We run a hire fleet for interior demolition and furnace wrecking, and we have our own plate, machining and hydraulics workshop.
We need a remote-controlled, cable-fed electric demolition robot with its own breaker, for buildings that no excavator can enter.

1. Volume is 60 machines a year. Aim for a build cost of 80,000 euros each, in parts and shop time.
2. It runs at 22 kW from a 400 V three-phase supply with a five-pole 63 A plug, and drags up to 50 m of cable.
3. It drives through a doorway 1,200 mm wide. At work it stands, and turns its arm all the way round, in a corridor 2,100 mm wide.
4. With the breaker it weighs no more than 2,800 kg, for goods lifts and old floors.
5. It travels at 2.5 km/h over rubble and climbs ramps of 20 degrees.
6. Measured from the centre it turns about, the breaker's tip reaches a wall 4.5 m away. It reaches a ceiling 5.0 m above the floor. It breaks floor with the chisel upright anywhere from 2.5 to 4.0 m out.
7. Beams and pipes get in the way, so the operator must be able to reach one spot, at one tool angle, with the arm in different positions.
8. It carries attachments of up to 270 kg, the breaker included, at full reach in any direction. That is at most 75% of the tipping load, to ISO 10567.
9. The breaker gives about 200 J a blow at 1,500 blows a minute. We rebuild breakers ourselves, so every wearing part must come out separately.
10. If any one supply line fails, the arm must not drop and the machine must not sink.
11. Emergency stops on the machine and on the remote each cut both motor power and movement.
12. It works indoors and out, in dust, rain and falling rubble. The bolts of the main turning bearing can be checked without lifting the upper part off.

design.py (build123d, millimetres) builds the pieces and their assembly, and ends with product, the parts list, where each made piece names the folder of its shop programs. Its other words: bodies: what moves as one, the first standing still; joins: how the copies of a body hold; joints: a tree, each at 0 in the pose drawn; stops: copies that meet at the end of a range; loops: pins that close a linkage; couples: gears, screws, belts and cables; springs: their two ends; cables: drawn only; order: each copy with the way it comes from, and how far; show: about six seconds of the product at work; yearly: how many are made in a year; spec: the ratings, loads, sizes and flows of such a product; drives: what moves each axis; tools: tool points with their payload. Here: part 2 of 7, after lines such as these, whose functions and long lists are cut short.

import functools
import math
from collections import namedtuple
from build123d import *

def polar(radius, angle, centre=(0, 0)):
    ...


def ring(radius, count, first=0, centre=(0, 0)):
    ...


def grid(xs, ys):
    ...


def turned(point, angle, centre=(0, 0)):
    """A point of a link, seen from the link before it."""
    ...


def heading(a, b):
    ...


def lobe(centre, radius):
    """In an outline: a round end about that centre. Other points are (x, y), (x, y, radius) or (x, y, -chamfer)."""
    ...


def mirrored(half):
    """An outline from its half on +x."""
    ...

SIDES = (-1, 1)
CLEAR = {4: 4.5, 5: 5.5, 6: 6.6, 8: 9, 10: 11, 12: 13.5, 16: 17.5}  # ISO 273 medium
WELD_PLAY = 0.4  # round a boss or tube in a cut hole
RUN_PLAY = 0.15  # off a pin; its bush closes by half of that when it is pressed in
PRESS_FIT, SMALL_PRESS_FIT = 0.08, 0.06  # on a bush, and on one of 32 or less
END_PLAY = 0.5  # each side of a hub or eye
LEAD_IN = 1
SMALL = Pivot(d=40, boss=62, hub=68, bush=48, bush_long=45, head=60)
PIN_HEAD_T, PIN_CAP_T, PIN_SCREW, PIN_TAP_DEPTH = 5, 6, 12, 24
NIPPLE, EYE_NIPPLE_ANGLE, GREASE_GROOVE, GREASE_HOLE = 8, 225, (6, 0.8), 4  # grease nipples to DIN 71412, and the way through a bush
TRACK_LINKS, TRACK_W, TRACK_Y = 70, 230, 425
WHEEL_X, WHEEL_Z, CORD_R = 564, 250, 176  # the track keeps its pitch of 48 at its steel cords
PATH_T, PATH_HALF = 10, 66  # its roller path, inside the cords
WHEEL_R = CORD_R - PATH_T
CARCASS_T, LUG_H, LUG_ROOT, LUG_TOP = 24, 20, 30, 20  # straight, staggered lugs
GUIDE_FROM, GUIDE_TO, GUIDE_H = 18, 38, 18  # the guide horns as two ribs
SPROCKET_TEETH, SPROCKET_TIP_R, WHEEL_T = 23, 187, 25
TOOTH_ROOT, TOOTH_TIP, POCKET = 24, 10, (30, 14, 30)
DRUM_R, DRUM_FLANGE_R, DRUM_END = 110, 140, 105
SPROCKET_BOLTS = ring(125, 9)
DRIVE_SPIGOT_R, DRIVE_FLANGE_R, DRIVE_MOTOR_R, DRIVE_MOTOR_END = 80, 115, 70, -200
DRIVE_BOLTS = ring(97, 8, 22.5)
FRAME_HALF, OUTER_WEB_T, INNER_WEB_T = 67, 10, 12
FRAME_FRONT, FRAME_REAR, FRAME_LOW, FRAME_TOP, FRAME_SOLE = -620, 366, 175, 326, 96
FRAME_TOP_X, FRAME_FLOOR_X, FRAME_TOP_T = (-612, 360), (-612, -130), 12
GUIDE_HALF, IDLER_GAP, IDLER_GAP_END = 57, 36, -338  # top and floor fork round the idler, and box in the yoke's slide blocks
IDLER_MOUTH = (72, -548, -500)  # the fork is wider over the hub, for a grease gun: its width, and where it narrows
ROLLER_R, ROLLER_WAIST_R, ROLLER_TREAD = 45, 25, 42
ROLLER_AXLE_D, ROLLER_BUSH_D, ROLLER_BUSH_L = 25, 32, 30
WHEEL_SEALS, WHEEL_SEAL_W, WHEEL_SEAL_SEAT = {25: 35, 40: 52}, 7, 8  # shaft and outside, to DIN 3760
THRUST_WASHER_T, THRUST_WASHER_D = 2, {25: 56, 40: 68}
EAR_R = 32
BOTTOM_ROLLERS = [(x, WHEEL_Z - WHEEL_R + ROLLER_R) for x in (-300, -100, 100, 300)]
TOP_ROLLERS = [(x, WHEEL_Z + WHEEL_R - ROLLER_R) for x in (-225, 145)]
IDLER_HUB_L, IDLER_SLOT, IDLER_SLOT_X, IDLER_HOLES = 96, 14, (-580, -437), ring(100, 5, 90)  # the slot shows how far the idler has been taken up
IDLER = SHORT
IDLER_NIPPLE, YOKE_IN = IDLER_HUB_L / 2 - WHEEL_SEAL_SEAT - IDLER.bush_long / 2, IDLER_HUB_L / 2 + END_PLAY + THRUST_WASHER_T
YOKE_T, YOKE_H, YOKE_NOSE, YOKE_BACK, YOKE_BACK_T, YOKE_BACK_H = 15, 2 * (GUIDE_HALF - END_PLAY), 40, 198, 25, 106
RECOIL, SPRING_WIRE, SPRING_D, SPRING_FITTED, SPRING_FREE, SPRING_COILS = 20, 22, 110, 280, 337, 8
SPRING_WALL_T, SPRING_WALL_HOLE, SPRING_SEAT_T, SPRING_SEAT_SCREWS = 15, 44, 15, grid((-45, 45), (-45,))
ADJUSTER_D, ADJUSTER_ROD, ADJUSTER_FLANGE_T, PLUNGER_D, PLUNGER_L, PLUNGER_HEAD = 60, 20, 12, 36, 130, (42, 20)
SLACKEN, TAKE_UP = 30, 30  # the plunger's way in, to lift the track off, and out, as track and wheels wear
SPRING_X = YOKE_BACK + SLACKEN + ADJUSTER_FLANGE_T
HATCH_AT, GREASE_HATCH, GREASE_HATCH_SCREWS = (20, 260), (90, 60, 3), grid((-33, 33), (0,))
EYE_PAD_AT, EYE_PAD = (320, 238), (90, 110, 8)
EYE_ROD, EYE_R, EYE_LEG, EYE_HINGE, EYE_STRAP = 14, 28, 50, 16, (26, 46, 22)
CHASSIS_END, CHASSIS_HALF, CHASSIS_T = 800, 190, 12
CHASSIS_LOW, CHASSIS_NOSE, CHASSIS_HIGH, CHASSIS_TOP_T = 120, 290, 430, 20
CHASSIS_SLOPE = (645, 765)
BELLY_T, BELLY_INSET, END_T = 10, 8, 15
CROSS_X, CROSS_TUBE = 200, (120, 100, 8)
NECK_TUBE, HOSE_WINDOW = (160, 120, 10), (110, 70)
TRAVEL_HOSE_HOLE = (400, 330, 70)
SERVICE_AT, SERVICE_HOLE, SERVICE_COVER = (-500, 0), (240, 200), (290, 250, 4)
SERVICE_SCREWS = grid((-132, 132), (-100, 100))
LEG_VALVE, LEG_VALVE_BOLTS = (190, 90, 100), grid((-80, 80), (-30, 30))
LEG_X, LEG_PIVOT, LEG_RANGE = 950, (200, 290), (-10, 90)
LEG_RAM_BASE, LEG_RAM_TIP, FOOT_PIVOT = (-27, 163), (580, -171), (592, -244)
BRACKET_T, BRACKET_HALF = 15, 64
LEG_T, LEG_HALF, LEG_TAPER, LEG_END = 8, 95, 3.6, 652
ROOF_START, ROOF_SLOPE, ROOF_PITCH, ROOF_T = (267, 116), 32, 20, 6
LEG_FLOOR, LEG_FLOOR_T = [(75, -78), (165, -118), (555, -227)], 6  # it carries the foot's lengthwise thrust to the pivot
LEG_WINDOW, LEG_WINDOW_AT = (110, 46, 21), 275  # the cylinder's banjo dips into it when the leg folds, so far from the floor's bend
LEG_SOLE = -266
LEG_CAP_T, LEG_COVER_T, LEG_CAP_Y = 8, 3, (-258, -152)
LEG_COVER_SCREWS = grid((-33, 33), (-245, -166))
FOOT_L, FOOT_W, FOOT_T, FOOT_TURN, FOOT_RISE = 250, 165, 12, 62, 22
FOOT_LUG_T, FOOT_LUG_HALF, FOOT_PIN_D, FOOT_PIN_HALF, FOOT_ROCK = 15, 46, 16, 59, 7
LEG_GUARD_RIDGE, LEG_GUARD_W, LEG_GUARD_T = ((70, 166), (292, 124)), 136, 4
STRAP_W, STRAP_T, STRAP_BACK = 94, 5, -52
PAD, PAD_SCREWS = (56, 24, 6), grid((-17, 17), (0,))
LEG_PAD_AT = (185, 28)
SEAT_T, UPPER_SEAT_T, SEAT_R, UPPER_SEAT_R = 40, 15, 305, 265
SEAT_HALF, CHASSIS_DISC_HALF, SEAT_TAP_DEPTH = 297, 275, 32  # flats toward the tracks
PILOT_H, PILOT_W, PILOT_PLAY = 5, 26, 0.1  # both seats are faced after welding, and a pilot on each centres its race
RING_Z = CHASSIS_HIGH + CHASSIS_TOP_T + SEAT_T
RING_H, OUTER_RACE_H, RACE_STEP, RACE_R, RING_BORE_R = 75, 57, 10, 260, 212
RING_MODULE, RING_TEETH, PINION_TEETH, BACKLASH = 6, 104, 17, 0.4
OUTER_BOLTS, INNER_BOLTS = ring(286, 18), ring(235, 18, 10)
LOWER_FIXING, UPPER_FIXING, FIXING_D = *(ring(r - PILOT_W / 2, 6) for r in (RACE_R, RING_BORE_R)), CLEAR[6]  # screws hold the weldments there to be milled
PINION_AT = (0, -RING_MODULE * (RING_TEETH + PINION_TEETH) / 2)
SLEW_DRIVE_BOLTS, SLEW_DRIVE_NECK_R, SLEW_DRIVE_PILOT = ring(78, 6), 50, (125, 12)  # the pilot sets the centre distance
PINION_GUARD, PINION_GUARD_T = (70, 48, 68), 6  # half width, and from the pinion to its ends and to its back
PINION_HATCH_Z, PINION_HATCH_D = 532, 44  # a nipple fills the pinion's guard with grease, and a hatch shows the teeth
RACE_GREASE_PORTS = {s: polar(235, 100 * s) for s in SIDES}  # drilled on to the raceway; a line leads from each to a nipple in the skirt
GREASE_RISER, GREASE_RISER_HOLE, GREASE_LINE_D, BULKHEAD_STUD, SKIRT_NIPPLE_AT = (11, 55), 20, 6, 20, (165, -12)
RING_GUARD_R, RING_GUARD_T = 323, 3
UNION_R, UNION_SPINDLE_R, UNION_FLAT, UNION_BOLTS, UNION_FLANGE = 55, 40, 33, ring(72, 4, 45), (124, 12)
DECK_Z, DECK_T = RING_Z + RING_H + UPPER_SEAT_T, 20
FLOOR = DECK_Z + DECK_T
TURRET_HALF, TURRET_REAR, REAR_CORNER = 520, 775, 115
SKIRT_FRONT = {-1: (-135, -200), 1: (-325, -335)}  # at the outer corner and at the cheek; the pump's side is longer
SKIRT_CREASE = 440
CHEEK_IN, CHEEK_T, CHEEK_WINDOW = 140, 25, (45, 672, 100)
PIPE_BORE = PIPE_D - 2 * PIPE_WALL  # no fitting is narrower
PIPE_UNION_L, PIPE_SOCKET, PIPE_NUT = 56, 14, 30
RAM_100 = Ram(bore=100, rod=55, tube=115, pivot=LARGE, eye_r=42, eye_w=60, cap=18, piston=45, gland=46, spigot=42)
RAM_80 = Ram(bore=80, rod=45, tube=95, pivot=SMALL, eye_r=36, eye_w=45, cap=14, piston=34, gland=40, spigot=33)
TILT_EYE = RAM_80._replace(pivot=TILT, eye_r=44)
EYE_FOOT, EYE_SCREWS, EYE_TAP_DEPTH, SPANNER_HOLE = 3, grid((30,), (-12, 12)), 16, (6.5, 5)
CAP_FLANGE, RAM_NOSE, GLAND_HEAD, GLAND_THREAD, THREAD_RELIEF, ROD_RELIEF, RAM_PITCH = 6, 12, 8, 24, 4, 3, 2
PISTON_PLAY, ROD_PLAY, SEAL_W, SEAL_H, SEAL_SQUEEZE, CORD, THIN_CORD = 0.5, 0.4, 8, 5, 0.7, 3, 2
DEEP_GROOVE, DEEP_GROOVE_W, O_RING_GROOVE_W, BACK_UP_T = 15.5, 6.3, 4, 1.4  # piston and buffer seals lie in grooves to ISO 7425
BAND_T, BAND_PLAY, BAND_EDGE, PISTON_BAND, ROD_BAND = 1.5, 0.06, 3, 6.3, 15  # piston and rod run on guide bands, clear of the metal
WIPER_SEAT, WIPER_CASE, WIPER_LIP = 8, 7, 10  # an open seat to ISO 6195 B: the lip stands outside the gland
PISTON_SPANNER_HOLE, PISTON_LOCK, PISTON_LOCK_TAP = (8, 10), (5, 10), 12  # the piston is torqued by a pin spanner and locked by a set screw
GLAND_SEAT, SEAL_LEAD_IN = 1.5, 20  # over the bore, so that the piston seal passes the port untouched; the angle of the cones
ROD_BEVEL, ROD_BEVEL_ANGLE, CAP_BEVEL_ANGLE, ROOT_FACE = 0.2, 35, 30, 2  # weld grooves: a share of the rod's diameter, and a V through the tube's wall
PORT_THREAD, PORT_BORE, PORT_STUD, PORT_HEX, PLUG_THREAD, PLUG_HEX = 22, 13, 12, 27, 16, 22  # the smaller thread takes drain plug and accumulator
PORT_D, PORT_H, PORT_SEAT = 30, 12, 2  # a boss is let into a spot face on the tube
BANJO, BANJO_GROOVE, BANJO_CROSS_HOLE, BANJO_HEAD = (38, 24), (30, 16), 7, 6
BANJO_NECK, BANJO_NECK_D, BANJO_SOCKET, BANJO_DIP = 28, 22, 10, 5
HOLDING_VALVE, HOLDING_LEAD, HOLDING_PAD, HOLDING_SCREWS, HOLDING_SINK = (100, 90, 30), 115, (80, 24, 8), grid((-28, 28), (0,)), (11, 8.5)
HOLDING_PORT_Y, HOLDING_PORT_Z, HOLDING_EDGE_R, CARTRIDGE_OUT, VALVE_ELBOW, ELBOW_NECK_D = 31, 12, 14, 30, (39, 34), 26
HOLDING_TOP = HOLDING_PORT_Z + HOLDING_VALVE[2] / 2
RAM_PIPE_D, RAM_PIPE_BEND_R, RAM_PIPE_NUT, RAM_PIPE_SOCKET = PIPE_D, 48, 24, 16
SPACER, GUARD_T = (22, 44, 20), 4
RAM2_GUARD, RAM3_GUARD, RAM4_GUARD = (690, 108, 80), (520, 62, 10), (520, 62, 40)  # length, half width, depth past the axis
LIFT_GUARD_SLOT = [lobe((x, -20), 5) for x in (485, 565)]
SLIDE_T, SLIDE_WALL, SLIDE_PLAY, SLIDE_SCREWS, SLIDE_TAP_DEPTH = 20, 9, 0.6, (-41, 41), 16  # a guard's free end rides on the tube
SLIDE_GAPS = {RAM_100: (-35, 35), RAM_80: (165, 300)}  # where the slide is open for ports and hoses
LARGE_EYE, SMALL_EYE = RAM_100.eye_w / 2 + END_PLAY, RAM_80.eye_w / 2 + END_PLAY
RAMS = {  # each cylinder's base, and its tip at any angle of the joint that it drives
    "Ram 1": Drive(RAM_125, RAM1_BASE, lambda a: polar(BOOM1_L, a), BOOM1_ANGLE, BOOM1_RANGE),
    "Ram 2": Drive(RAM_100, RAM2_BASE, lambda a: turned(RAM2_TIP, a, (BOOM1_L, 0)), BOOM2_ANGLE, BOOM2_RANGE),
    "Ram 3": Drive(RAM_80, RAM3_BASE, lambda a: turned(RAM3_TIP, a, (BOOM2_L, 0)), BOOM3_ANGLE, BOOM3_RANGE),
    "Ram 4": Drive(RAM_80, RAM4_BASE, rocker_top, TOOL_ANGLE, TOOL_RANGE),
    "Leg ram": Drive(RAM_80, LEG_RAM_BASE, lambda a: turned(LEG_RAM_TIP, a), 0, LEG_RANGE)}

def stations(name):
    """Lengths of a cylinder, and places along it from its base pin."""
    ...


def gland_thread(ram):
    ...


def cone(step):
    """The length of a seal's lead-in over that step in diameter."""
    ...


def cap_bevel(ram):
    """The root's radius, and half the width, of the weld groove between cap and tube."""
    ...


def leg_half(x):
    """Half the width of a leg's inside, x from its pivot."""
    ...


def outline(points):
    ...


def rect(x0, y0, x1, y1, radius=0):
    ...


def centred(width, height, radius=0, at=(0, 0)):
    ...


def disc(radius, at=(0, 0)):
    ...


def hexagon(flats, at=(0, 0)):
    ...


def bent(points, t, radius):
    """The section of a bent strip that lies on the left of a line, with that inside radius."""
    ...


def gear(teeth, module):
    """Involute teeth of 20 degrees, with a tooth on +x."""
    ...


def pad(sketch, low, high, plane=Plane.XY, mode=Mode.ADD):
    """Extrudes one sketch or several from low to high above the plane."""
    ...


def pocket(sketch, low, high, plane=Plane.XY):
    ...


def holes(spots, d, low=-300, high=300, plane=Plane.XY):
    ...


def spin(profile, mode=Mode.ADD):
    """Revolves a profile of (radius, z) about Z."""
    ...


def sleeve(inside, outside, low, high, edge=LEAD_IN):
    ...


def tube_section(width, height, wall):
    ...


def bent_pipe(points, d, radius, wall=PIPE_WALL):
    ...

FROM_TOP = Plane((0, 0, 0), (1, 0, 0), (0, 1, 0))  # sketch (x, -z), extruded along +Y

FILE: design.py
def make_ram_tube(name):
    ram, at = RAMS[name].ram, stations(name)
    length, (root, bevel) = at.tube_end - at.tube_start, cap_bevel(ram)
    thread, seat, nose = gland_thread(ram), ram.bore + GLAND_SEAT, length - ram.gland - RAM_NOSE
    with BuildPart() as tube:
        spin([(ram.bore / 2, 0), (root, 0), (ram.tube / 2, bevel), (ram.tube / 2, length), (thread / 2, length), (thread / 2, length - GLAND_THREAD),
              (seat / 2, length - GLAND_THREAD - cone(thread - seat)), (seat / 2, nose), (ram.bore / 2, nose - cone(GLAND_SEAT))])
        for d, floor in ((PORT_BORE, 0), (PORT_D + WELD_PLAY, ram.tube / 2 - PORT_SEAT)):
            holes([(0, at.tube_start - port) for port in at.ports], d, floor, ram.tube, FROM_TOP)
    return tube.part


def make_ram_rod(name):
    ram, length = RAMS[name].ram, stations(name).rod_long
    r, neck, bevel = ram.spigot / 2, ram.spigot / 2 - 1.5, ROD_BEVEL * ram.rod
    with BuildPart() as rod:
        spin([(0, 0), (r, 0, -1.5), (r, ram.piston - ROD_RELIEF), (neck, ram.piston - ROD_RELIEF), (neck, ram.piston), (ram.rod / 2, ram.piston, -1.5),
              (ram.rod / 2, length - round(bevel * math.tan(math.radians(ROD_BEVEL_ANGLE)), 1)), (ram.rod / 2 - bevel, length), (0, length)])
    return rod.part


O_RING_SEAT = ROD_RELIEF + 0.5  # in the piston, round the O-ring that lies in the rod's thread relief


def piston_grooves(ram):
    """Where both guide bands and the seal start, from the piston's back."""
    return BAND_EDGE, ram.piston - BAND_EDGE - PISTON_BAND, (ram.piston - DEEP_GROOVE_W) / 2


def piston_spanner_holes(ram):
    return ring(round((ram.spigot + ram.bore - DEEP_GROOVE) / 4), 2)


PISTON_LOCK_AT = BAND_EDGE + PISTON_BAND / 2  # under a guide band, which keeps the screw off the bore


def make_piston(ram):
    r, outside, seat = ram.spigot / 2, (ram.bore - PISTON_PLAY) / 2, ram.piston - O_RING_SEAT
    *bands, seal = piston_grooves(ram)
    with BuildPart() as piston:
        spin([(r, 0, -1), (outside, 0, -1), (outside, ram.piston, -1), (r + 0.1, ram.piston, -0.5), (r + 0.1, seat), (r, seat)])
        pocket(disc(ram.bore) - disc((ram.bore - DEEP_GROOVE) / 2), seal, seal + DEEP_GROOVE_W)
        for band in bands:
            pocket(disc(ram.bore) - disc(ram.bore / 2 - BAND_T), band, band + PISTON_BAND)
        holes(piston_spanner_holes(ram), PISTON_SPANNER_HOLE[0], 0, PISTON_SPANNER_HOLE[1])
        holes([(0, -PISTON_LOCK_AT)], PISTON_LOCK[0], 0, ram.bore, FROM_TOP)
        holes([(0, -PISTON_LOCK_AT)], CLEAR[PISTON_LOCK[0]], r + PISTON_LOCK_TAP, ram.bore, FROM_TOP)
    return piston.part


def gland_grooves(ram):
    """Where each ring's groove starts, from the gland's nose; for the O-ring, its middle."""
    o_ring = RAM_NOSE + 5.5
    return {"Back-up ring": o_ring + O_RING_GROOVE_W / 2, "O-ring": o_ring, "Buffer seal": 23, "Rod seal": 34, "Rod band": BAND_EDGE,
            "Wiper": RAM_NOSE + ram.gland + GLAND_HEAD - WIPER_SEAT}


def spanner_holes(ram):
    return ring((ram.tube + ram.rod) / 4 + 2, 2)


def make_gland(ram):
    head, end, grooves = RAM_NOSE + ram.gland, RAM_NOSE + ram.gland + GLAND_HEAD, gland_grooves(ram)
    bore, seat = (ram.rod + ROD_PLAY) / 2, ram.rod / 2 + SEAL_H
    nose, land, thread = ram.bore / 2 - 8, (ram.bore + GLAND_SEAT) / 2 - 0.04, gland_thread(ram) / 2
    with BuildPart() as gland:
        spin([(bore, 0, -1), (nose, 0, -1), (nose, RAM_NOSE), (land, RAM_NOSE, -1), (land, head - GLAND_THREAD + THREAD_RELIEF),
              (thread, head - GLAND_THREAD + THREAD_RELIEF + thread - land), (thread, head), (ram.tube / 2, head), (ram.tube / 2, end, -1),
              (seat, end, -1), (seat, grooves["Wiper"]), (bore, grooves["Wiper"])])
        pocket(disc(ram.bore) - disc(thread - 1.5), head - THREAD_RELIEF, head)
        pocket(disc(ram.bore) - disc((ram.bore + GLAND_SEAT) / 2 - 0.8 * CORD), grooves["O-ring"] - O_RING_GROOVE_W / 2, grooves["Back-up ring"] + BACK_UP_T)
        for name, over, width in (("Rod band", 2 * BAND_T, ROD_BAND), ("Buffer seal", DEEP_GROOVE, DEEP_GROOVE_W), ("Rod seal", 2 * SEAL_H, SEAL_W)):
            holes([(0, 0)], ram.rod + over, grooves[name], grooves[name] + width)
        holes(spanner_holes(ram), SPANNER_HOLE[0], end - SPANNER_HOLE[1], end)
    return gland.part


def make_piston_seal(ram):
    with BuildPart() as seal:
        sleeve(ram.bore - DEEP_GROOVE, ram.bore + 3 * SEAL_SQUEEZE, 0.5, DEEP_GROOVE_W - 0.5)
    return seal.part


def make_buffer_seal(ram):
    with BuildPart() as seal:
        sleeve(ram.rod - 3 * SEAL_SQUEEZE, ram.rod + DEEP_GROOVE, 0.5, DEEP_GROOVE_W - 0.5)
    return seal.part


def make_guide_band(inside, outside, groove):
    """A strip, cut to length and bent round into its groove."""
    with BuildPart() as band:
        pad(disc(outside / 2) - disc(inside / 2) - rect(0, -1, outside, 1), 0.1, groove - 0.1)
    return band.part


def make_piston_band(ram):
    return make_guide_band(ram.bore - 2 * BAND_T, ram.bore - BAND_PLAY, PISTON_BAND)


def make_rod_band(ram):
    return make_guide_band(ram.rod + BAND_PLAY, ram.rod + 2 * BAND_T, ROD_BAND)


def make_back_up_ring(ram):
    outside = (ram.bore + GLAND_SEAT) / 2
    with BuildPart() as back_up:
        pad(disc(outside) - disc(outside - 0.8 * CORD), 0, BACK_UP_T)
    return back_up.part


def make_wiper(ram):
    rod, case = ram.rod / 2, ram.rod / 2 + SEAL_H + 0.15
    with BuildPart() as wiper:
        spin([(rod + 1, 0), (case, 0, -0.5), (case, WIPER_CASE), (rod + 2.5, WIPER_CASE), (rod + 1.2, WIPER_LIP), (rod - SEAL_SQUEEZE, WIPER_LIP), (rod - SEAL_SQUEEZE, WIPER_CASE - 1)])
    return wiper.part


def make_rod_seal(rod, groove):
    with BuildPart() as seal:
        sleeve(rod - 2 * SEAL_SQUEEZE, rod + 2 * SEAL_H, 0.5, groove - 0.5)
    return seal.part


def make_o_ring(inside, cord):
    with BuildPart() as o_ring:
        Torus((inside + cord) / 2, cord / 2)
    return o_ring.part


def make_port_boss():
    with BuildPart() as port:
        spin([(PORT_THREAD / 2, -PORT_SEAT), (PORT_D / 2, -PORT_SEAT, -LEAD_IN / 2), (PORT_D / 2, PORT_H, -LEAD_IN / 2), (PORT_THREAD / 2, PORT_H)])
    return port.part


def make_holding_valve():
    (length, width, height), (sink, depth) = HOLDING_VALVE, HOLDING_SINK
    end, middle, ports = length / 2, (0, HOLDING_PORT_Z), [(s * HOLDING_PORT_Y, HOLDING_PORT_Z) for s in SIDES]
    with BuildPart() as valve:
        pad(centred(width, height, HOLDING_EDGE_R, middle), -end, end, Plane.YZ)
        pocket(centred(length, HOLDING_PAD[1] + WELD_PLAY), -height, 0)  # it straddles its pad
        pad([outline(ring(11, 6, 30, port)) for port in ports], end, end + 12, Plane.YZ)  # the cartridges, with their capped adjusters
        pad([disc(8, port) for port in ports], end, end + CARTRIDGE_OUT, Plane.YZ)
        for s in SIDES:  # cutting-ring unions to the cylinder
            mouth = end + RAM_PIPE_NUT
            pad(disc(PORT_THREAD / 2, middle), *sorted((s * end, s * mouth)), Plane.YZ)
            pad(hexagon(PIPE_NUT, middle), *sorted((s * (end + 4), s * mouth)), Plane.YZ)
            holes([middle], RAM_PIPE_D, *sorted((s * (mouth - RAM_PIPE_SOCKET), s * mouth)), Plane.YZ)
        holes(ports, PORT_THREAD, -end, PORT_STUD + 3 - end, Plane.YZ)
        holes(HOLDING_SCREWS, CLEAR[6])
        holes(HOLDING_SCREWS, sink, HOLDING_TOP - depth, HOLDING_TOP)
    return valve.part


def make_valve_pad():
    with BuildPart() as plate:
        pad(centred(*HOLDING_PAD[:2], 4), 0, HOLDING_PAD[2])
        holes(HOLDING_SCREWS, 6)
    return plate.part


def make_elbow(out, aside):
    with BuildPart() as elbow:
        pad(disc(PORT_THREAD / 2), -PORT_STUD, 0)
        pad(disc(ELBOW_NECK_D / 2), 0, out - PORT_HEX / 2)
        pad(centred(PORT_HEX + 1, PORT_HEX + 1, 6), out - PORT_HEX / 2, out + PORT_HEX / 2)
        pad(hexagon(PORT_HEX, (0, out)), (PORT_HEX + 1) / 2, aside, Plane.YZ)
        holes([(0, 0)], PORT_BORE, -PORT_STUD, out + PORT_BORE / 2)
        holes([(0, out)], PIPE_BORE, 0, aside, Plane.YZ)
    return elbow.part


def make_valve_elbow():
    return make_elbow(*VALVE_ELBOW)


BANJO_OUTLET = Plane((0, 0, BANJO[1] / 2), (0, 1, 0), (math.cos(math.radians(BANJO_DIP)), 0, -math.sin(math.radians(BANJO_DIP))))


def make_banjo_eye():
    (d, height), (groove, width) = BANJO, BANJO_GROOVE
    with BuildPart() as eye:
        sleeve(PORT_THREAD, d, 0, height, LEAD_IN / 2)
        pad(disc(BANJO_NECK_D / 2), PORT_THREAD / 2 + 2, BANJO_NECK, BANJO_OUTLET)
        holes([(0, 0)], groove, (height - width) / 2, (height + width) / 2)
        holes([(0, 0)], PIPE_BORE, 0, BANJO_NECK, BANJO_OUTLET)
        holes([(0, 0)], RAM_PIPE_D, BANJO_NECK - BANJO_SOCKET, BANJO_NECK, BANJO_OUTLET)
    return eye.part


def make_banjo_bolt():
    middle = BANJO[1] / 2
    with BuildPart() as bolt:
        pad(disc(PORT_THREAD / 2), -PORT_STUD, BANJO[1])
        pad(hexagon(PORT_HEX), BANJO[1], BANJO[1] + BANJO_HEAD)
        holes([(0, 0)], PORT_BORE, -PORT_STUD, middle + BANJO_CROSS_HOLE)
        for plane in (Plane.XZ, Plane.YZ):
            holes([(0, middle)], BANJO_CROSS_HOLE, plane=plane)
    return bolt.part


def ram_pipe_points(name=None):
    """From a port to the holding valve, X along the tube and Y up from its skin: the base port's pipe, or the rod port's of that cylinder."""
    run = stations(name).ports[1] - stations(name).ports[0] - HOLDING_LEAD - HOLDING_VALVE[0] if name else HOLDING_LEAD
    banjo, level = PORT_H + BANJO[1] / 2, HOLDING_PAD[2] + HOLDING_PORT_Z
    return [polar(BANJO_NECK - BANJO_SOCKET, -BANJO_DIP, (0, banjo)), ((banjo - level) / math.tan(math.radians(BANJO_DIP)), level), (run - RAM_PIPE_NUT + RAM_PIPE_SOCKET, level)]


def make_ram_pipe(name=None):
    with BuildPart() as pipe:
        bent_pipe(ram_pipe_points(name), RAM_PIPE_D, RAM_PIPE_BEND_R)
    return pipe.part


def make_guard_spacer(height=SPACER[2]):
    with BuildPart() as spacer:
        pad(centred(*SPACER[:2], 3), 0, height)
        holes([(0, z) for _, z in EYE_SCREWS], CLEAR[8])
    return spacer.part


def make_tilt_guard_spacer():
    return make_guard_spacer(guard_web(RAM_80) - TILT_EYE.eye_r)


def guard_web(ram):
    return ram.eye_r + SPACER[2]


def slide_x(guard):
    return guard[0] - SLIDE_T / 2 - 2


def make_guard_slide(ram):
    inside, (first, last) = ram.tube / 2 + SLIDE_PLAY, SLIDE_GAPS[ram]
    with BuildPart() as slide:
        pad(disc(inside + SLIDE_WALL) + rect(SLIDE_SCREWS[0] - 7, 0, SLIDE_SCREWS[1] + 7, guard_web(ram)), -SLIDE_T / 2, SLIDE_T / 2)
        pocket(rect(-ram.tube, guard_web(ram), ram.tube, ram.tube), -SLIDE_T, SLIDE_T)
        pocket(outline([(0, 0), *(polar(ram.tube, a) for a in (first, (first + last) / 2, last))]), -SLIDE_T, SLIDE_T)
        holes([(0, 0)], 2 * inside)
        holes([(x, 0) for x in SLIDE_SCREWS], 6, guard_web(ram) - SLIDE_TAP_DEPTH, guard_web(ram), FROM_TOP)
    return slide.part


def make_rod_guard(size, relief=0):
    length, half, depth = size
    web = guard_web(RAM_80) + GUARD_T
    with BuildPart() as guard:
        pad(bent([(-depth, -half), (web, -half), (web, half), (relief - depth, half)], GUARD_T, 8), 18, length, Plane.YZ)
        pocket(outline([(0, web - 14), (45, web - 14, 10), (68 + 0.7 * depth, -depth), (0, -depth)]), -half, half)
        holes(EYE_SCREWS, CLEAR[8], 0, web, FROM_TOP)
        holes(grid((slide_x(size),), SLIDE_SCREWS), CLEAR[6], 0, web, FROM_TOP)
    return guard.part


def make_lift_guard():
    length, half, depth = RAM2_GUARD
    web, cheek = guard_web(RAM_100) + GUARD_T, RAM_100.pivot.head / 2 + 10
    with BuildPart() as guard:
        pad(bent([(-2 * cheek, -half), (web, -half), (web, half), (-2 * cheek, half)], GUARD_T, 8), -2 * cheek, length, Plane.YZ)
        pad(outline([(12, web + 5), (12, cheek + 4), lobe((0, 0), cheek), (190, -cheek - 2, 100), (480, -depth, 100), (length + 5, -depth), (length + 5, web + 5)]), -2 * half, 2 * half, mode=Mode.INTERSECT)
        holes([(0, 0)], RAM_100.pivot.head + 4)
        pocket(outline(LIFT_GUARD_SLOT), -half, half)
        holes(EYE_SCREWS, CLEAR[8], 0, web, FROM_TOP)
        holes(grid((slide_x(RAM2_GUARD),), SLIDE_SCREWS), CLEAR[6], 0, web, FROM_TOP)
    return guard.part


# ================================================================ centre frame
def make_chassis_side():
    width, height, wall = CROSS_TUBE
    with BuildPart() as side:
        pad(outline(mirrored([(CHASSIS_SLOPE[0], CHASSIS_LOW, 60), (CHASSIS_SLOPE[1], CHASSIS_NOSE, 20), (CHASSIS_END, CHASSIS_NOSE), (CHASSIS_END, CHASSIS_HIGH)])), 0, CHASSIS_T)
        pocket([centred(width + WELD_PLAY, height + WELD_PLAY, 2 * wall, (s * CROSS_X, WHEEL_Z)) for s in SIDES], 0, CHASSIS_T)
        holes([TRAVEL_HOSE_HOLE[:2]], TRAVEL_HOSE_HOLE[2])
    return side.part


def union_key(play):
    return disc(UNION_SPINDLE_R + play) & centred(2 * (UNION_FLAT + play), 4 * UNION_SPINDLE_R)


def make_chassis_top():
    tongue, neck = LEG_X - BRACKET_HALF, NECK_TUBE[0] / 2
    with BuildPart() as top:
        pad(centred(2 * CHASSIS_END, 2 * CHASSIS_HALF), 0, CHASSIS_TOP_T)
        pad(centred(2 * tongue, 2 * neck), 0, CHASSIS_TOP_T)
        pad(disc(SEAT_R) & centred(2 * SEAT_R + 2, 2 * CHASSIS_DISC_HALF), 0, CHASSIS_TOP_T)
        pocket([union_key(0.5), centred(*SERVICE_HOLE, 30, SERVICE_AT)], 0, CHASSIS_TOP_T)
        holes([(SERVICE_AT[0] + x, y) for x, y in SERVICE_SCREWS], 8)
        holes(LOWER_FIXING, FIXING_D)
    return top.part


def make_belly_plate():
    low, nose = CHASSIS_LOW + BELLY_INSET, CHASSIS_NOSE + BELLY_INSET
    knee, end = CHASSIS_SLOPE[0] - BELLY_INSET / 2, CHASSIS_SLOPE[1] - BELLY_INSET / 2
    half = CHASSIS_HALF - CHASSIS_T
    with BuildPart() as belly:
        pad(bent([(-end, nose), (-knee, low), (knee, low), (end, nose)], BELLY_T, 50), -half, half, Plane.XZ)
        holes([(SERVICE_AT[0] + x, y) for x, y in LEG_VALVE_BOLTS], 8)
        pocket(centred(*SERVICE_HOLE, 30), low, low + BELLY_T)
        holes(SERVICE_SCREWS, 8)
        holes([(TRAVEL_HOSE_HOLE[0], 0)], 30)  # drain
    return belly.part


NECK_Z = CHASSIS_HIGH - NECK_TUBE[1] / 2


def make_chassis_end():
    half = CHASSIS_HALF - CHASSIS_T
    with BuildPart() as end:
        pad(rect(-half, CHASSIS_NOSE, half, CHASSIS_HIGH), 0, END_T)
        pocket(centred(*HOSE_WINDOW, 20, (0, NECK_Z)), 0, END_T)
    return end.part


def make_neck():
    with BuildPart() as neck:
        pad(tube_section(*NECK_TUBE), 0, LEG_X - BRACKET_HALF - CHASSIS_END)
    return neck.part


CROSS_HALF = TRACK_Y - FRAME_HALF - INNER_WEB_T


def make_cross_member():
    with BuildPart() as member:
        pad(tube_section(*CROSS_TUBE), -CROSS_HALF, CROSS_HALF)
    return member.part


LEG_BASE_PIN = (LEG_PIVOT[0] + LEG_RAM_BASE[0], LEG_PIVOT[1] + LEG_RAM_BASE[1])
BRACKET_FLOOR = (220, 12, 250)  # width, thickness, underside


def make_leg_bracket():
    with BuildPart() as bracket:
        pad(outline(mirrored([lobe(LEG_PIVOT, 52), lobe(LEG_BASE_PIN, 46), (95, CHASSIS_HIGH + CHASSIS_TOP_T + 8, 40)])), 0, BRACKET_T)
        holes(mirrored([LEG_PIVOT]), SMALL.hub + WELD_PLAY)
        holes(mirrored([LEG_BASE_PIN]), SMALL.boss + WELD_PLAY)
        pocket(centred(*HOSE_WINDOW, 20, (0, NECK_Z)), 0, BRACKET_T)
    return bracket.part


def make_bracket_floor():
    with BuildPart() as floor:
        pad(centred(2 * (BRACKET_HALF - BRACKET_T), BRACKET_FLOOR[0]), 0, BRACKET_FLOOR[1])
    return floor.part


def lower_seat_outline():
    return (disc(SEAT_R) & centred(2 * SEAT_R + 2, 2 * SEAT_HALF)) - disc(RACE_R - PILOT_W)


def make_lower_ring_seat():
    with BuildPart() as seat:
        pad(lower_seat_outline(), 0, SEAT_T)
        spin([(RACE_R - PILOT_W, SEAT_T), (RACE_R, SEAT_T), (RACE_R, SEAT_T + PILOT_H, -LEAD_IN), (RACE_R - PILOT_W, SEAT_T + PILOT_H)])
        holes(OUTER_BOLTS, 16, SEAT_T - SEAT_TAP_DEPTH, SEAT_T)
        holes(LOWER_FIXING, FIXING_D)
    return seat.part


def make_service_cover():
    with BuildPart() as cover:
        pad(centred(*SERVICE_COVER[:2], 15), 0, SERVICE_COVER[2])
        holes(SERVICE_SCREWS, CLEAR[8])
    return cover.part


def make_leg_valve():
    length, width, height = LEG_VALVE
    with BuildPart() as valve:
        pad(centred(length, width, 4), 0, 12)
        pad(centred(length - 60, width, 4), 12, height)
        pad([disc(13, (x, height - 30)) for x in (-48, -16, 16, 48)], -width, width, Plane.XZ)  # coils
        holes(LEG_VALVE_BOLTS, CLEAR[8])
    return valve.part


# ================================================================ track frames and running gear
def web_front():
    """The idler's end of a web, from the top round to the sole."""
    return [(FRAME_FRONT, FRAME_TOP, 10), (FRAME_FRONT, FRAME_LOW, 10), (-588, FRAME_LOW - 15, 10), (-588, FRAME_SOLE, 10)]


def web_ears(rollers, edge, way):
    return [p for x, z in rollers[::way] for p in ((x - 48 * way, edge, 10), lobe((x, z), EAR_R), (x + 48 * way, edge, 10))]


def make_outer_web():
    with BuildPart() as web:
        pad(outline(web_front() + [(-425, FRAME_SOLE, 10), (-425, FRAME_LOW, 10)] + web_ears(BOTTOM_ROLLERS, FRAME_LOW, 1)
                    + [(FRAME_REAR, FRAME_LOW, 5), (FRAME_REAR, FRAME_TOP, 10)] + web_ears(TOP_ROLLERS, FRAME_TOP, -1)), 0, OUTER_WEB_T)
        holes(BOTTOM_ROLLERS + TOP_ROLLERS, CLEAR[12])
        pocket(outline([lobe((x, WHEEL_Z), IDLER_SLOT / 2) for x in IDLER_SLOT_X]), 0, OUTER_WEB_T)
        holes([HATCH_AT], 44)
        holes([(HATCH_AT[0] + x, HATCH_AT[1]) for x, _ in GREASE_HATCH_SCREWS], 8)
    return web.part


def make_inner_web():
    wheel = (WHEEL_X, WHEEL_Z)
    with BuildPart() as web:
        pad(outline(web_front() + [(480, FRAME_SOLE, 60), lobe(wheel, 130), (400, FRAME_TOP, 60)] + web_ears(TOP_ROLLERS, FRAME_TOP, -1)), 0, INNER_WEB_T)
        holes(BOTTOM_ROLLERS + TOP_ROLLERS + [turned(p, 0, wheel) for p in DRIVE_BOLTS], CLEAR[12])
        holes([wheel], 2 * DRIVE_SPIGOT_R + 0.6)
    return web.part

def make_frame_plate(front, rear):
    """The top or the floor of a track frame."""
    mouth, wide, narrow = IDLER_MOUTH
    with BuildPart() as plate:
        pad(rect(front, -FRAME_HALF, rear, FRAME_HALF), 0, FRAME_TOP_T)
        pocket(outline([lobe((x, 0), IDLER_GAP / 2) for x in (front, IDLER_GAP_END - IDLER_GAP / 2)]), 0, FRAME_TOP_T)
        edge = [(front, mouth / 2), (wide, mouth / 2), (narrow, IDLER_GAP / 2)]
        pocket(outline(edge + [(x, -y) for x, y in reversed(edge)]), 0, FRAME_TOP_T)
    return plate.part


def make_spring_wall():
    with BuildPart() as wall:
        pad(rect(-FRAME_HALF, FRAME_LOW + 10 - WHEEL_Z, FRAME_HALF, GUIDE_HALF), 0, SPRING_WALL_T)
        holes([(0, 0)], SPRING_WALL_HOLE)
        holes(SPRING_SEAT_SCREWS, CLEAR[8])
    return wall.part


def make_spring_seat():
    with BuildPart() as seat:
        pad(centred(SPRING_D, SPRING_D, 8), 0, SPRING_SEAT_T)
        holes([(0, 0)], ADJUSTER_ROD + 0.5)
        holes(SPRING_SEAT_SCREWS, 8)
    return seat.part


def make_grease_hatch():
    with BuildPart() as hatch:
        pad(centred(*GREASE_HATCH[:2], 10), 0, GREASE_HATCH[2])
        holes(GREASE_HATCH_SCREWS, CLEAR[8])
    return hatch.part


def make_eye_pad():
    with BuildPart() as plate:
        pad(centred(*EYE_PAD[:2], 10), 0, EYE_PAD[2])
    return plate.part


def make_tie_down_eye():
    """A D-ring that hangs from its bar, which lies on the X axis."""
    with BuildPart() as eye:
        with BuildLine():
            FilletPolyline((-EYE_R, -EYE_LEG), (-EYE_R, 0), (EYE_R, 0), (EYE_R, -EYE_LEG), radius=EYE_ROD)
            CenterArc((0, -EYE_LEG), EYE_R, 180, 180)
        with BuildSketch(Plane((-EYE_R, -EYE_LEG, 0), z_dir=(0, 1, 0))):
            Circle(EYE_ROD / 2)
        sweep()
    return eye.part


def make_eye_strap():
    (width, length, height), foot = EYE_STRAP, -EYE_ROD / 2 - END_PLAY
    with BuildPart() as strap:
        pad(outline(mirrored([(length / 2, foot), (EYE_ROD - 1, foot + height, 10)])), -width / 2, width / 2, Plane.YZ)
        holes([(0, 0)], EYE_ROD + WELD_PLAY, plane=Plane.YZ)
    return strap.part


ROLLER_HALF = FRAME_HALF - THRUST_WASHER_T - END_PLAY


def sealed_bore(half, bush, seal):
    """The inside of a roller or hub from the top down, with a seal's seat at each end."""
    end = [(seal / 2, half, -LEAD_IN), (seal / 2, half - WHEEL_SEAL_SEAT), (bush / 2, half - WHEEL_SEAL_SEAT, -0.5)]
    return end + [(r, -z, *edge) for r, z, *edge in reversed(end)]


def make_roller():
    with BuildPart() as roller:
        spin([(ROLLER_R, -ROLLER_HALF, -2), (ROLLER_R, -ROLLER_TREAD), (ROLLER_WAIST_R, -ROLLER_TREAD), (ROLLER_WAIST_R, ROLLER_TREAD), (ROLLER_R, ROLLER_TREAD),
              (ROLLER_R, ROLLER_HALF, -2), *sealed_bore(ROLLER_HALF, ROLLER_BUSH_D, WHEEL_SEALS[ROLLER_AXLE_D])])
        holes([(0, 0)], NIPPLE, 0, ROLLER_R, FROM_TOP)
    return roller.part


def make_idler_hub():
    half = IDLER_HUB_L / 2
    with BuildPart() as hub:
        spin([(IDLER.hub / 2, -half, -LEAD_IN), (IDLER.hub / 2, half, -LEAD_IN), *sealed_bore(half, IDLER.bush, WHEEL_SEALS[IDLER.d])])
        holes([(0, -IDLER_NIPPLE)], NIPPLE, 0, IDLER.hub, FROM_TOP)
    return hub.part


def make_wheel_seal(d):
    with BuildPart() as seal:
        sleeve(d - 2 * SEAL_SQUEEZE, WHEEL_SEALS[d] + 0.3, 0, WHEEL_SEAL_W)
    return seal.part


def make_thrust_washer(d):
    with BuildPart() as washer:
        pad(disc(THRUST_WASHER_D[d] / 2), 0, THRUST_WASHER_T)
        holes([(0, 0)], d + 0.2)
    return washer.part


def make_roller_bush():
    with BuildPart() as bush:
        sleeve(ROLLER_AXLE_D, ROLLER_BUSH_D + SMALL_PRESS_FIT, 0, ROLLER_BUSH_L, 0.8)
    return bush.part


def make_roller_axle():
    r = (ROLLER_AXLE_D - RUN_PLAY) / 2
    with BuildPart() as axle:
        spin([(0, -FRAME_HALF), (r, -FRAME_HALF, -1), (r, FRAME_HALF, -1), (0, FRAME_HALF)])
        holes([(0, 0)], 12, -FRAME_HALF, -FRAME_HALF + PIN_TAP_DEPTH)
        holes([(0, 0)], 12, FRAME_HALF - PIN_TAP_DEPTH, FRAME_HALF)
    return axle.part


def make_idler():
    with BuildPart() as idler:
        pad(disc(WHEEL_R), -WHEEL_T / 2, WHEEL_T / 2)
        holes([(0, 0)], SMALL.hub + WELD_PLAY)
        holes(IDLER_HOLES, 70)
    return idler.part


def make_idler_axle():
    r, end = (SMALL.d - RUN_PLAY) / 2, FRAME_HALF - END_PLAY
    with BuildPart() as axle:
        spin([(0, -end), (r, -end, -2), (r, end, -2), (0, end)])
    return axle.part


def make_yoke_arm():
    with BuildPart() as arm:
        pad(rect(-YOKE_NOSE, -YOKE_H / 2, YOKE_BACK - YOKE_BACK_T, YOKE_H / 2, 8), 0, YOKE_T)
        holes([(0, 0)], SMALL.d)
    return arm.part


def make_yoke_back():
    with BuildPart() as back:
        pad(centred(2 * (FRAME_HALF - 2 * END_PLAY), YOKE_BACK_H, 5), 0, YOKE_BACK_T)
        holes([(0, 0)], ADJUSTER_ROD)
    return back.part


def make_recoil_spring():
    with BuildPart() as spring:
        pad(disc(SPRING_D / 2) - disc(SPRING_D / 2 - SPRING_WIRE), 0, SPRING_FITTED)
    return spring.part


ADJUSTER_END = SPRING_FITTED + SPRING_SEAT_T + 30


def make_track_adjuster():
    (bore, head), end = PLUNGER_HEAD, YOKE_BACK + PLUNGER_L - SPRING_X
    with BuildPart() as adjuster:
        pad(disc(SPRING_D / 2), -ADJUSTER_FLANGE_T, 0)
        pad(disc(ADJUSTER_D / 2), 0, SPRING_FITTED - RECOIL)
        pad(disc(ADJUSTER_ROD / 2), 0, ADJUSTER_END)
        pad(outline(ring(7, 6)), ADJUSTER_END, ADJUSTER_END + 25)  # grease valve
        holes([(0, 0)], PLUNGER_D + 0.1, -ADJUSTER_FLANGE_T, end)
        holes([(0, 0)], bore + 0.1, end - head - TAKE_UP, end + SLACKEN)
    return adjuster.part


def make_adjuster_plunger():
    bore, head = PLUNGER_HEAD
    with BuildPart() as plunger:
        pad(disc(ADJUSTER_ROD / 2), 2 - YOKE_BACK_T, 0)
        pad(disc(PLUNGER_D / 2), 0, PLUNGER_L)
        pad(disc(bore / 2), PLUNGER_L - head, PLUNGER_L)
    return plunger.part


def make_sprocket():
    points = []
    for k in range(SPROCKET_TEETH):
        root = math.sqrt(WHEEL_R**2 - (TOOTH_ROOT / 2) ** 2)
        tooth = [(root, -TOOTH_ROOT / 2, 3), (SPROCKET_TIP_R, -TOOTH_TIP / 2, 4), (SPROCKET_TIP_R, TOOTH_TIP / 2, 4), (root, TOOTH_ROOT / 2, 3)]
        points += [(*turned(p[:2], 360 * k / SPROCKET_TEETH), p[2]) for p in tooth]
    with BuildPart() as sprocket:
        pad(outline(points), -WHEEL_T / 2, WHEEL_T / 2)
        holes([(0, 0)], 2 * DRUM_R + 0.6)
        holes(SPROCKET_BOLTS, CLEAR[12])
    return sprocket.part


DRUM_FLANGE = (-WHEEL_T / 2 - 20, -WHEEL_T / 2)
DRIVE_FLANGE = (-FRAME_HALF, -FRAME_HALF + 20)


def make_travel_motor():
    with BuildPart() as motor:
        spin([(0, DRIVE_MOTOR_END), (DRIVE_MOTOR_R, DRIVE_MOTOR_END, -6), (DRIVE_MOTOR_R, DRIVE_FLANGE[0] - 20), (DRIVE_SPIGOT_R, DRIVE_FLANGE[0] - 20, -2),
              (DRIVE_SPIGOT_R, DRIVE_FLANGE[0]), (DRIVE_FLANGE_R, DRIVE_FLANGE[0]), (DRIVE_FLANGE_R, DRIVE_FLANGE[1], -2), (90, DRIVE_FLANGE[1]),
              (90, DRUM_FLANGE[0] - 0.1), (60, DRUM_FLANGE[0] - 0.1), (60, 60), (0, 60)])
        holes(DRIVE_BOLTS, 12, *DRIVE_FLANGE)
    return motor.part


def make_travel_hub():
    with BuildPart() as hub:
        spin([(60.05, DRUM_FLANGE[0]), (DRUM_FLANGE_R, DRUM_FLANGE[0], -2), (DRUM_FLANGE_R, DRUM_FLANGE[1]), (DRUM_R, DRUM_FLANGE[1]),
              (DRUM_R, DRUM_END, -8), (0, DRUM_END), (0, 60.1), (60.05, 60.1)])
        holes(SPROCKET_BOLTS, 12, *DRUM_FLANGE)
    return hub.part


def along_track(link):
    """The place of a link on the belt's cords, X outward, counted from the rear."""
    bend, run = math.pi * CORD_R / 2, 2 * WHEEL_X
    half, s = divmod(link / TRACK_LINKS * 2 * (2 * bend + run), 2 * bend + run)
    slid = min(max(s - bend, 0), run)
    return Rot(0, 0, 180 * half) * Pos(WHEEL_X - slid, 0) * Rot(0, 0, math.degrees((s - slid) / CORD_R)) * Pos(CORD_R, 0)


def make_rubber_track():
    tread = outline([(CARCASS_T - 2, -LUG_ROOT / 2), (CARCASS_T + LUG_H, -LUG_TOP / 2), (CARCASS_T + LUG_H, LUG_TOP / 2), (CARCASS_T - 2, LUG_ROOT / 2)])
    band = lambda r: outline([lobe((-WHEEL_X, 0), r), lobe((WHEEL_X, 0), r)])
    with BuildPart() as track:
        pad(band(CORD_R + CARCASS_T) - band(CORD_R), -TRACK_W / 2, TRACK_W / 2)
        pad(band(CORD_R + 1) - band(WHEEL_R), -PATH_HALF, PATH_HALF)
        for s in SIDES:
            pad([along_track(k + 0.25 * s) * tread for k in range(TRACK_LINKS)], *sorted((s * 4, s * TRACK_W / 2)))
            pad(band(WHEEL_R + 1) - band(WHEEL_R - GUIDE_H), *sorted((s * GUIDE_FROM, s * GUIDE_TO)))
        pocket([along_track(k) * rect(-PATH_T - 2, -POCKET[0] / 2, POCKET[1], POCKET[0] / 2) for k in range(TRACK_LINKS)], -POCKET[2] / 2, POCKET[2] / 2)
    return track.part


# ================================================================ legs
def roof_under(x, across):
    """The height of the roof's underside, across from its ridge."""
    slope, pitch = math.radians(ROOF_SLOPE), math.radians(ROOF_PITCH)
    return ROOF_START[1] - (x - ROOF_START[0]) * math.tan(slope) - (across * math.tan(pitch) + ROOF_T / math.cos(pitch)) / math.cos(slope)


def make_leg_side():
    stretch = 1 / math.cos(math.radians(LEG_TAPER))
    flat = lambda p: (p[0] * stretch, *p[1:])
    through = lambda p: (p[0] * stretch - LEG_T / 2 * math.tan(math.radians(LEG_TAPER)), p[1])
    eaves = [(x, roof_under(x, leg_half(x))) for x in (LEG_END, 245)]
    with BuildPart() as side:
        pad(outline([flat(p) for p in [lobe((0, 0), 50), (160, -126, 80), (512, -224, 30), (530, LEG_SOLE, 15), (LEG_END, LEG_SOLE, 12), *eaves, (190, 95, 20)]]), 0, LEG_T)
        holes([through((0, 0)), through(LEG_RAM_TIP)], SMALL.boss + 2 * WELD_PLAY)
        holes([through(FOOT_PIVOT)], FOOT_PIN_D + 2 * WELD_PLAY)
    return side.part


def ridge(length, halves, t, pitch):
    """A plate folded along X, its ridge on the X axis; halves: half the width of its underside at both ends, seen from above."""
    radius, tilt = 2.5 * t, math.radians(pitch)
    pad(bent([(-40 * math.sin(tilt), -40 * math.cos(tilt)), (0, 0), (-40 * math.sin(tilt), 40 * math.cos(tilt))], t, radius) & centred(40, 2 * (radius + t) * math.sin(tilt) + 2), 0, length, Plane.YZ)
    for s in SIDES:
        slope = Plane((0, 0, 0), (1, 0, 0), (0, math.cos(tilt), s * math.sin(tilt)))
        start = (radius + t) * math.tan(tilt)
        wide = [(half + t * math.sin(tilt)) / math.cos(tilt) for half in halves]
        pad(outline([(0, -s * start), (length, -s * start), (length, -s * wide[1]), (0, -s * wide[0])]), -t, 0, slope)


ROOF_L = (LEG_END + LEG_CAP_T - ROOF_START[0]) / math.cos(math.radians(ROOF_SLOPE))


def make_leg_roof():
    slope = math.radians(ROOF_SLOPE)
    start = ROOF_START[0] - (ROOF_START[1] - roof_under(ROOF_START[0], leg_half(ROOF_START[0]))) * math.cos(slope) * math.sin(slope)
    with BuildPart() as roof:
        ridge(ROOF_L, (leg_half(start), leg_half(start + ROOF_L * math.cos(slope))), ROOF_T, ROOF_PITCH)
    return roof.part


def make_leg_floor():
    with BuildPart() as floor:
        pad(bent(LEG_FLOOR, LEG_FLOOR_T, 15), -LEG_HALF, LEG_HALF)
        for s in SIDES:
            pocket(outline([(0, s * LEG_HALF), *((x, s * leg_half(x)) for x in (0, LEG_END)), (LEG_END, s * LEG_HALF)]), LEG_SOLE, 0, FROM_TOP)
        pocket(centred(*LEG_WINDOW, (LEG_WINDOW_AT, 0)), 0, LEG_FLOOR_T, Plane(strip_between(LEG_FLOOR[1:])))
    return floor.part


def make_leg_cap():
    half, back = leg_half(LEG_END) + LEG_T, LEG_END + LEG_CAP_T
    with BuildPart() as cap:
        pad(outline(mirrored([(half, LEG_CAP_Y[0]), (half, roof_under(back, half) - 0.5), (0, roof_under(back, 0) - 1.5)])), 0, LEG_CAP_T)
        pocket(centred(44, 56, 12, (0, sum(LEG_CAP_Y) / 2)), 0, LEG_CAP_T)
        holes(LEG_COVER_SCREWS, 6)
    return cap.part


def make_leg_cover():
    with BuildPart() as cover:
        pad(rect(-46, LEG_CAP_Y[0] + 2, 46, LEG_CAP_Y[1] - 3, 5), 0, LEG_COVER_T)
        holes(LEG_COVER_SCREWS, CLEAR[6])
    return cover.part


FOOT_PIN_Z = LEG_PIVOT[1] + FOOT_PIVOT[1]


def make_foot():
    end, knee = FOOT_L / 2, FOOT_L / 2 - FOOT_TURN + 20
    with BuildPart() as foot:
        pad(bent([(-end, FOOT_RISE), (-knee, 0), (knee, 0), (end, FOOT_RISE)], FOOT_T, 36), -FOOT_W / 2, FOOT_W / 2)
    return foot.part


def make_foot_lug():
    with BuildPart() as lug:
        pad(outline([(-45, FOOT_T), (45, FOOT_T), lobe((0, FOOT_PIN_Z), 24)]), 0, FOOT_LUG_T)
        holes([(0, FOOT_PIN_Z)], FOOT_PIN_D + 0.3)
    return lug.part


CLIP_GROOVE, CLIP_T, CLIP_D = 12, 1.3, 23  # DIN 6799


def make_foot_pin():
    r, half = FOOT_PIN_D / 2, FOOT_PIN_HALF
    with BuildPart() as pin:
        spin([(0, -half - 6), (r, -half - 6, -1), (r, half), (r + 4, half), (r + 4, half + 4, -1), (0, half + 4)])
        pocket(disc(2 * r) - disc(CLIP_GROOVE / 2), -half - CLIP_T - 0.05, -half)
    return pin.part


def make_e_clip():
    with BuildPart() as clip:
        pad(disc(CLIP_D / 2) - disc(CLIP_GROOVE / 2) - rect(-0.42 * CLIP_GROOVE, 0, 0.42 * CLIP_GROOVE, CLIP_D), 0, CLIP_T)
    return clip.part


def guard_slope(s):
    tilt = math.radians(ROOF_PITCH)
    return Plane((0, 0, 0), (1, 0, 0), (0, math.cos(tilt), s * math.sin(tilt)))


def make_leg_guard():
    with BuildPart() as guard:
        ridge(math.dist(*LEG_GUARD_RIDGE), (LEG_GUARD_W / 2, LEG_GUARD_W / 2), LEG_GUARD_T, ROOF_PITCH)
        for s in SIDES:
            holes([(LEG_PAD_AT[0] + x, -s * LEG_PAD_AT[1]) for x, _ in PAD_SCREWS], CLEAR[6], -LEG_GUARD_T, 0, guard_slope(s))
    return guard.part


def make_guard_strap():
    tilt, fall = math.radians(ROOF_PITCH), heading(*LEG_GUARD_RIDGE)
    drop = STRAP_W / 2 * math.tan(tilt) + LEG_GUARD_T / math.cos(tilt)
    seat = [turned((x, -drop), fall, LEG_GUARD_RIDGE[0]) for x in (35, -25)]
    with BuildPart() as strap:
        pad(bent([*seat, (STRAP_BACK, 122), (STRAP_BACK, RAM_80.eye_r), (RAM_80.eye_r + EYE_FOOT - 1, RAM_80.eye_r)], STRAP_T, 10), -STRAP_W / 2, STRAP_W / 2)
        for s in SIDES:  # its foot passes between the bosses' lobes
            pocket(rect(STRAP_BACK - 1, -s * (SMALL_EYE - 1), 60, -s * STRAP_W), 0, 62, FROM_TOP)
        holes(EYE_SCREWS, CLEAR[8], 0, 60, FROM_TOP)
    return strap.part


def make_wear_pad():
    with BuildPart() as block:
        pad(centred(*PAD[:2], 5), 0, PAD[2])
        holes(PAD_SCREWS, 6)
    return block.part


# ================================================================ slew gear
def make_outer_race():
    with BuildPart() as race:
        pad(gear(RING_TEETH, RING_MODULE), 0, OUTER_RACE_H)
        holes([(0, 0)], 2 * RACE_R + PILOT_PLAY)
        holes(OUTER_BOLTS, CLEAR[16])
    return race.part


def make_inner_race():
    with BuildPart() as race:
        sleeve(2 * RING_BORE_R, 2 * RACE_R, RACE_STEP, RING_H, 2)
        holes(INNER_BOLTS, 16, RING_H - 40, RING_H)
        holes(RACE_GREASE_PORTS.values(), NIPPLE, RING_H - 12, RING_H)
    return race.part


def make_grease_riser():
    d, height = GREASE_RISER
    with BuildPart() as riser:
        spin([(0, -8), (NIPPLE / 2, -8), (NIPPLE / 2, 0), (d / 2, 0), (d / 2, height), (0, height)])
        pad(outline(ring(8, 6, 30)), height - 8, height + 8)  # the line's swivel union
    return riser.part


def make_bulkhead_nipple():
    with BuildPart() as nipple:
        spin([(0, -BULKHEAD_STUD), (NIPPLE / 2, -BULKHEAD_STUD), (NIPPLE / 2, 0), (2.3, 0), (2.3, 7.5), (3.25, 9), (2.3, 11.5), (0, 11.5)])
        pad(outline(ring(8, 6)), 0, 5)
    return nipple.part


def make_slew_drive():
    pilot, depth = SLEW_DRIVE_PILOT[0] / 2 - 0.04, SLEW_DRIVE_PILOT[1]
    with BuildPart() as drive:
        spin([(25.05, -45), (SLEW_DRIVE_NECK_R, -45, -2), (SLEW_DRIVE_NECK_R, -depth), (pilot, -depth, -LEAD_IN), (pilot, 0), (92, 0), (92, 18, -2), (64, 18),
              (64, 175, -4), (52, 175), (52, 215), (44, 215), (44, 300, -4), (0, 300), (0, 60.1), (25.05, 60.1)])
        pad(rect(30, -30, 70, 30, 4), 225, 290)  # crossover relief valves
        holes(SLEW_DRIVE_BOLTS, CLEAR[12])
    return drive.part


def make_slew_pinion():
    low = RING_Z + 7 - FLOOR
    with BuildPart() as pinion:
        pad(gear(PINION_TEETH, RING_MODULE), low, low + OUTER_RACE_H - 4)
        pad(disc(25), low, 60)
    return pinion.part


def make_pinion_guard():
    half, ends, back = PINION_GUARD
    with BuildPart() as guard:
        pad(bent([(half, ends), (half, -back), (-half, -back), (-half, ends)], PINION_GUARD_T, 20), RING_Z + PINION_GUARD_T, DECK_Z)
        holes([(0, PINION_HATCH_Z)], PINION_HATCH_D, 0, 2 * back, Plane.XZ)
        holes([(x, PINION_HATCH_Z) for x, _ in GREASE_HATCH_SCREWS], 8, 0, 2 * back, Plane.XZ)
        holes([(0, PINION_HATCH_Z)], NIPPLE, -2 * half, 0, Plane.YZ)
    return guard.part


def make_pinion_guard_floor():
    half, ends, back = PINION_GUARD
    t = PINION_GUARD_T
    with BuildPart() as floor:
        pad(outline(mirrored([(half + t, -back - t, 20 + t), (half + t, ends - t)])), 0, t)
        holes([(0, -PINION_AT[1])], 2 * RING_GUARD_R)
    return floor.part


def ring_guard_gap():
    """Half the angle that the ring guard leaves open for the pinion's."""
    return math.degrees(math.asin((PINION_GUARD[0] + PINION_GUARD_T + WELD_PLAY) / RING_GUARD_R))


def make_ring_guard():
    section = rect(RING_GUARD_R, RING_Z, RING_GUARD_R + RING_GUARD_T, DECK_Z)
    with BuildPart() as guard:
        revolve(Plane.XZ * section, Axis.Z, 360 - 2 * ring_guard_gap())
    return guard.part


def make_union_housing():
    with BuildPart() as housing:
        spin([(UNION_SPINDLE_R + 0.05, -90), (UNION_R, -90, -2), (UNION_R, 130, -3), (35, 130), (35, 170, -3), (0, 170), (0, 110.1), (UNION_SPINDLE_R + 0.05, 110.1)])
        pad(centred(UNION_FLANGE[0], UNION_FLANGE[0], 10) - disc(UNION_R - 1), DECK_T, DECK_T + UNION_FLANGE[1])
        holes(UNION_BOLTS, CLEAR[8])
    return housing.part


def make_union_spindle():
    with BuildPart() as spindle:
        pad(disc(UNION_SPINDLE_R), CHASSIS_HIGH + CHASSIS_TOP_T - DECK_Z, 110)
        pad(union_key(0), -250, 0)  # its flats stand in the centre frame
    return spindle.part


# ================================================================ turret frame
def skirt_front_line(s):
    outer, inner = SKIRT_FRONT[s]
    return [(outer, s * TURRET_HALF), (outer, s * SKIRT_CREASE), (inner, s * (CHEEK_IN + CHEEK_T))]
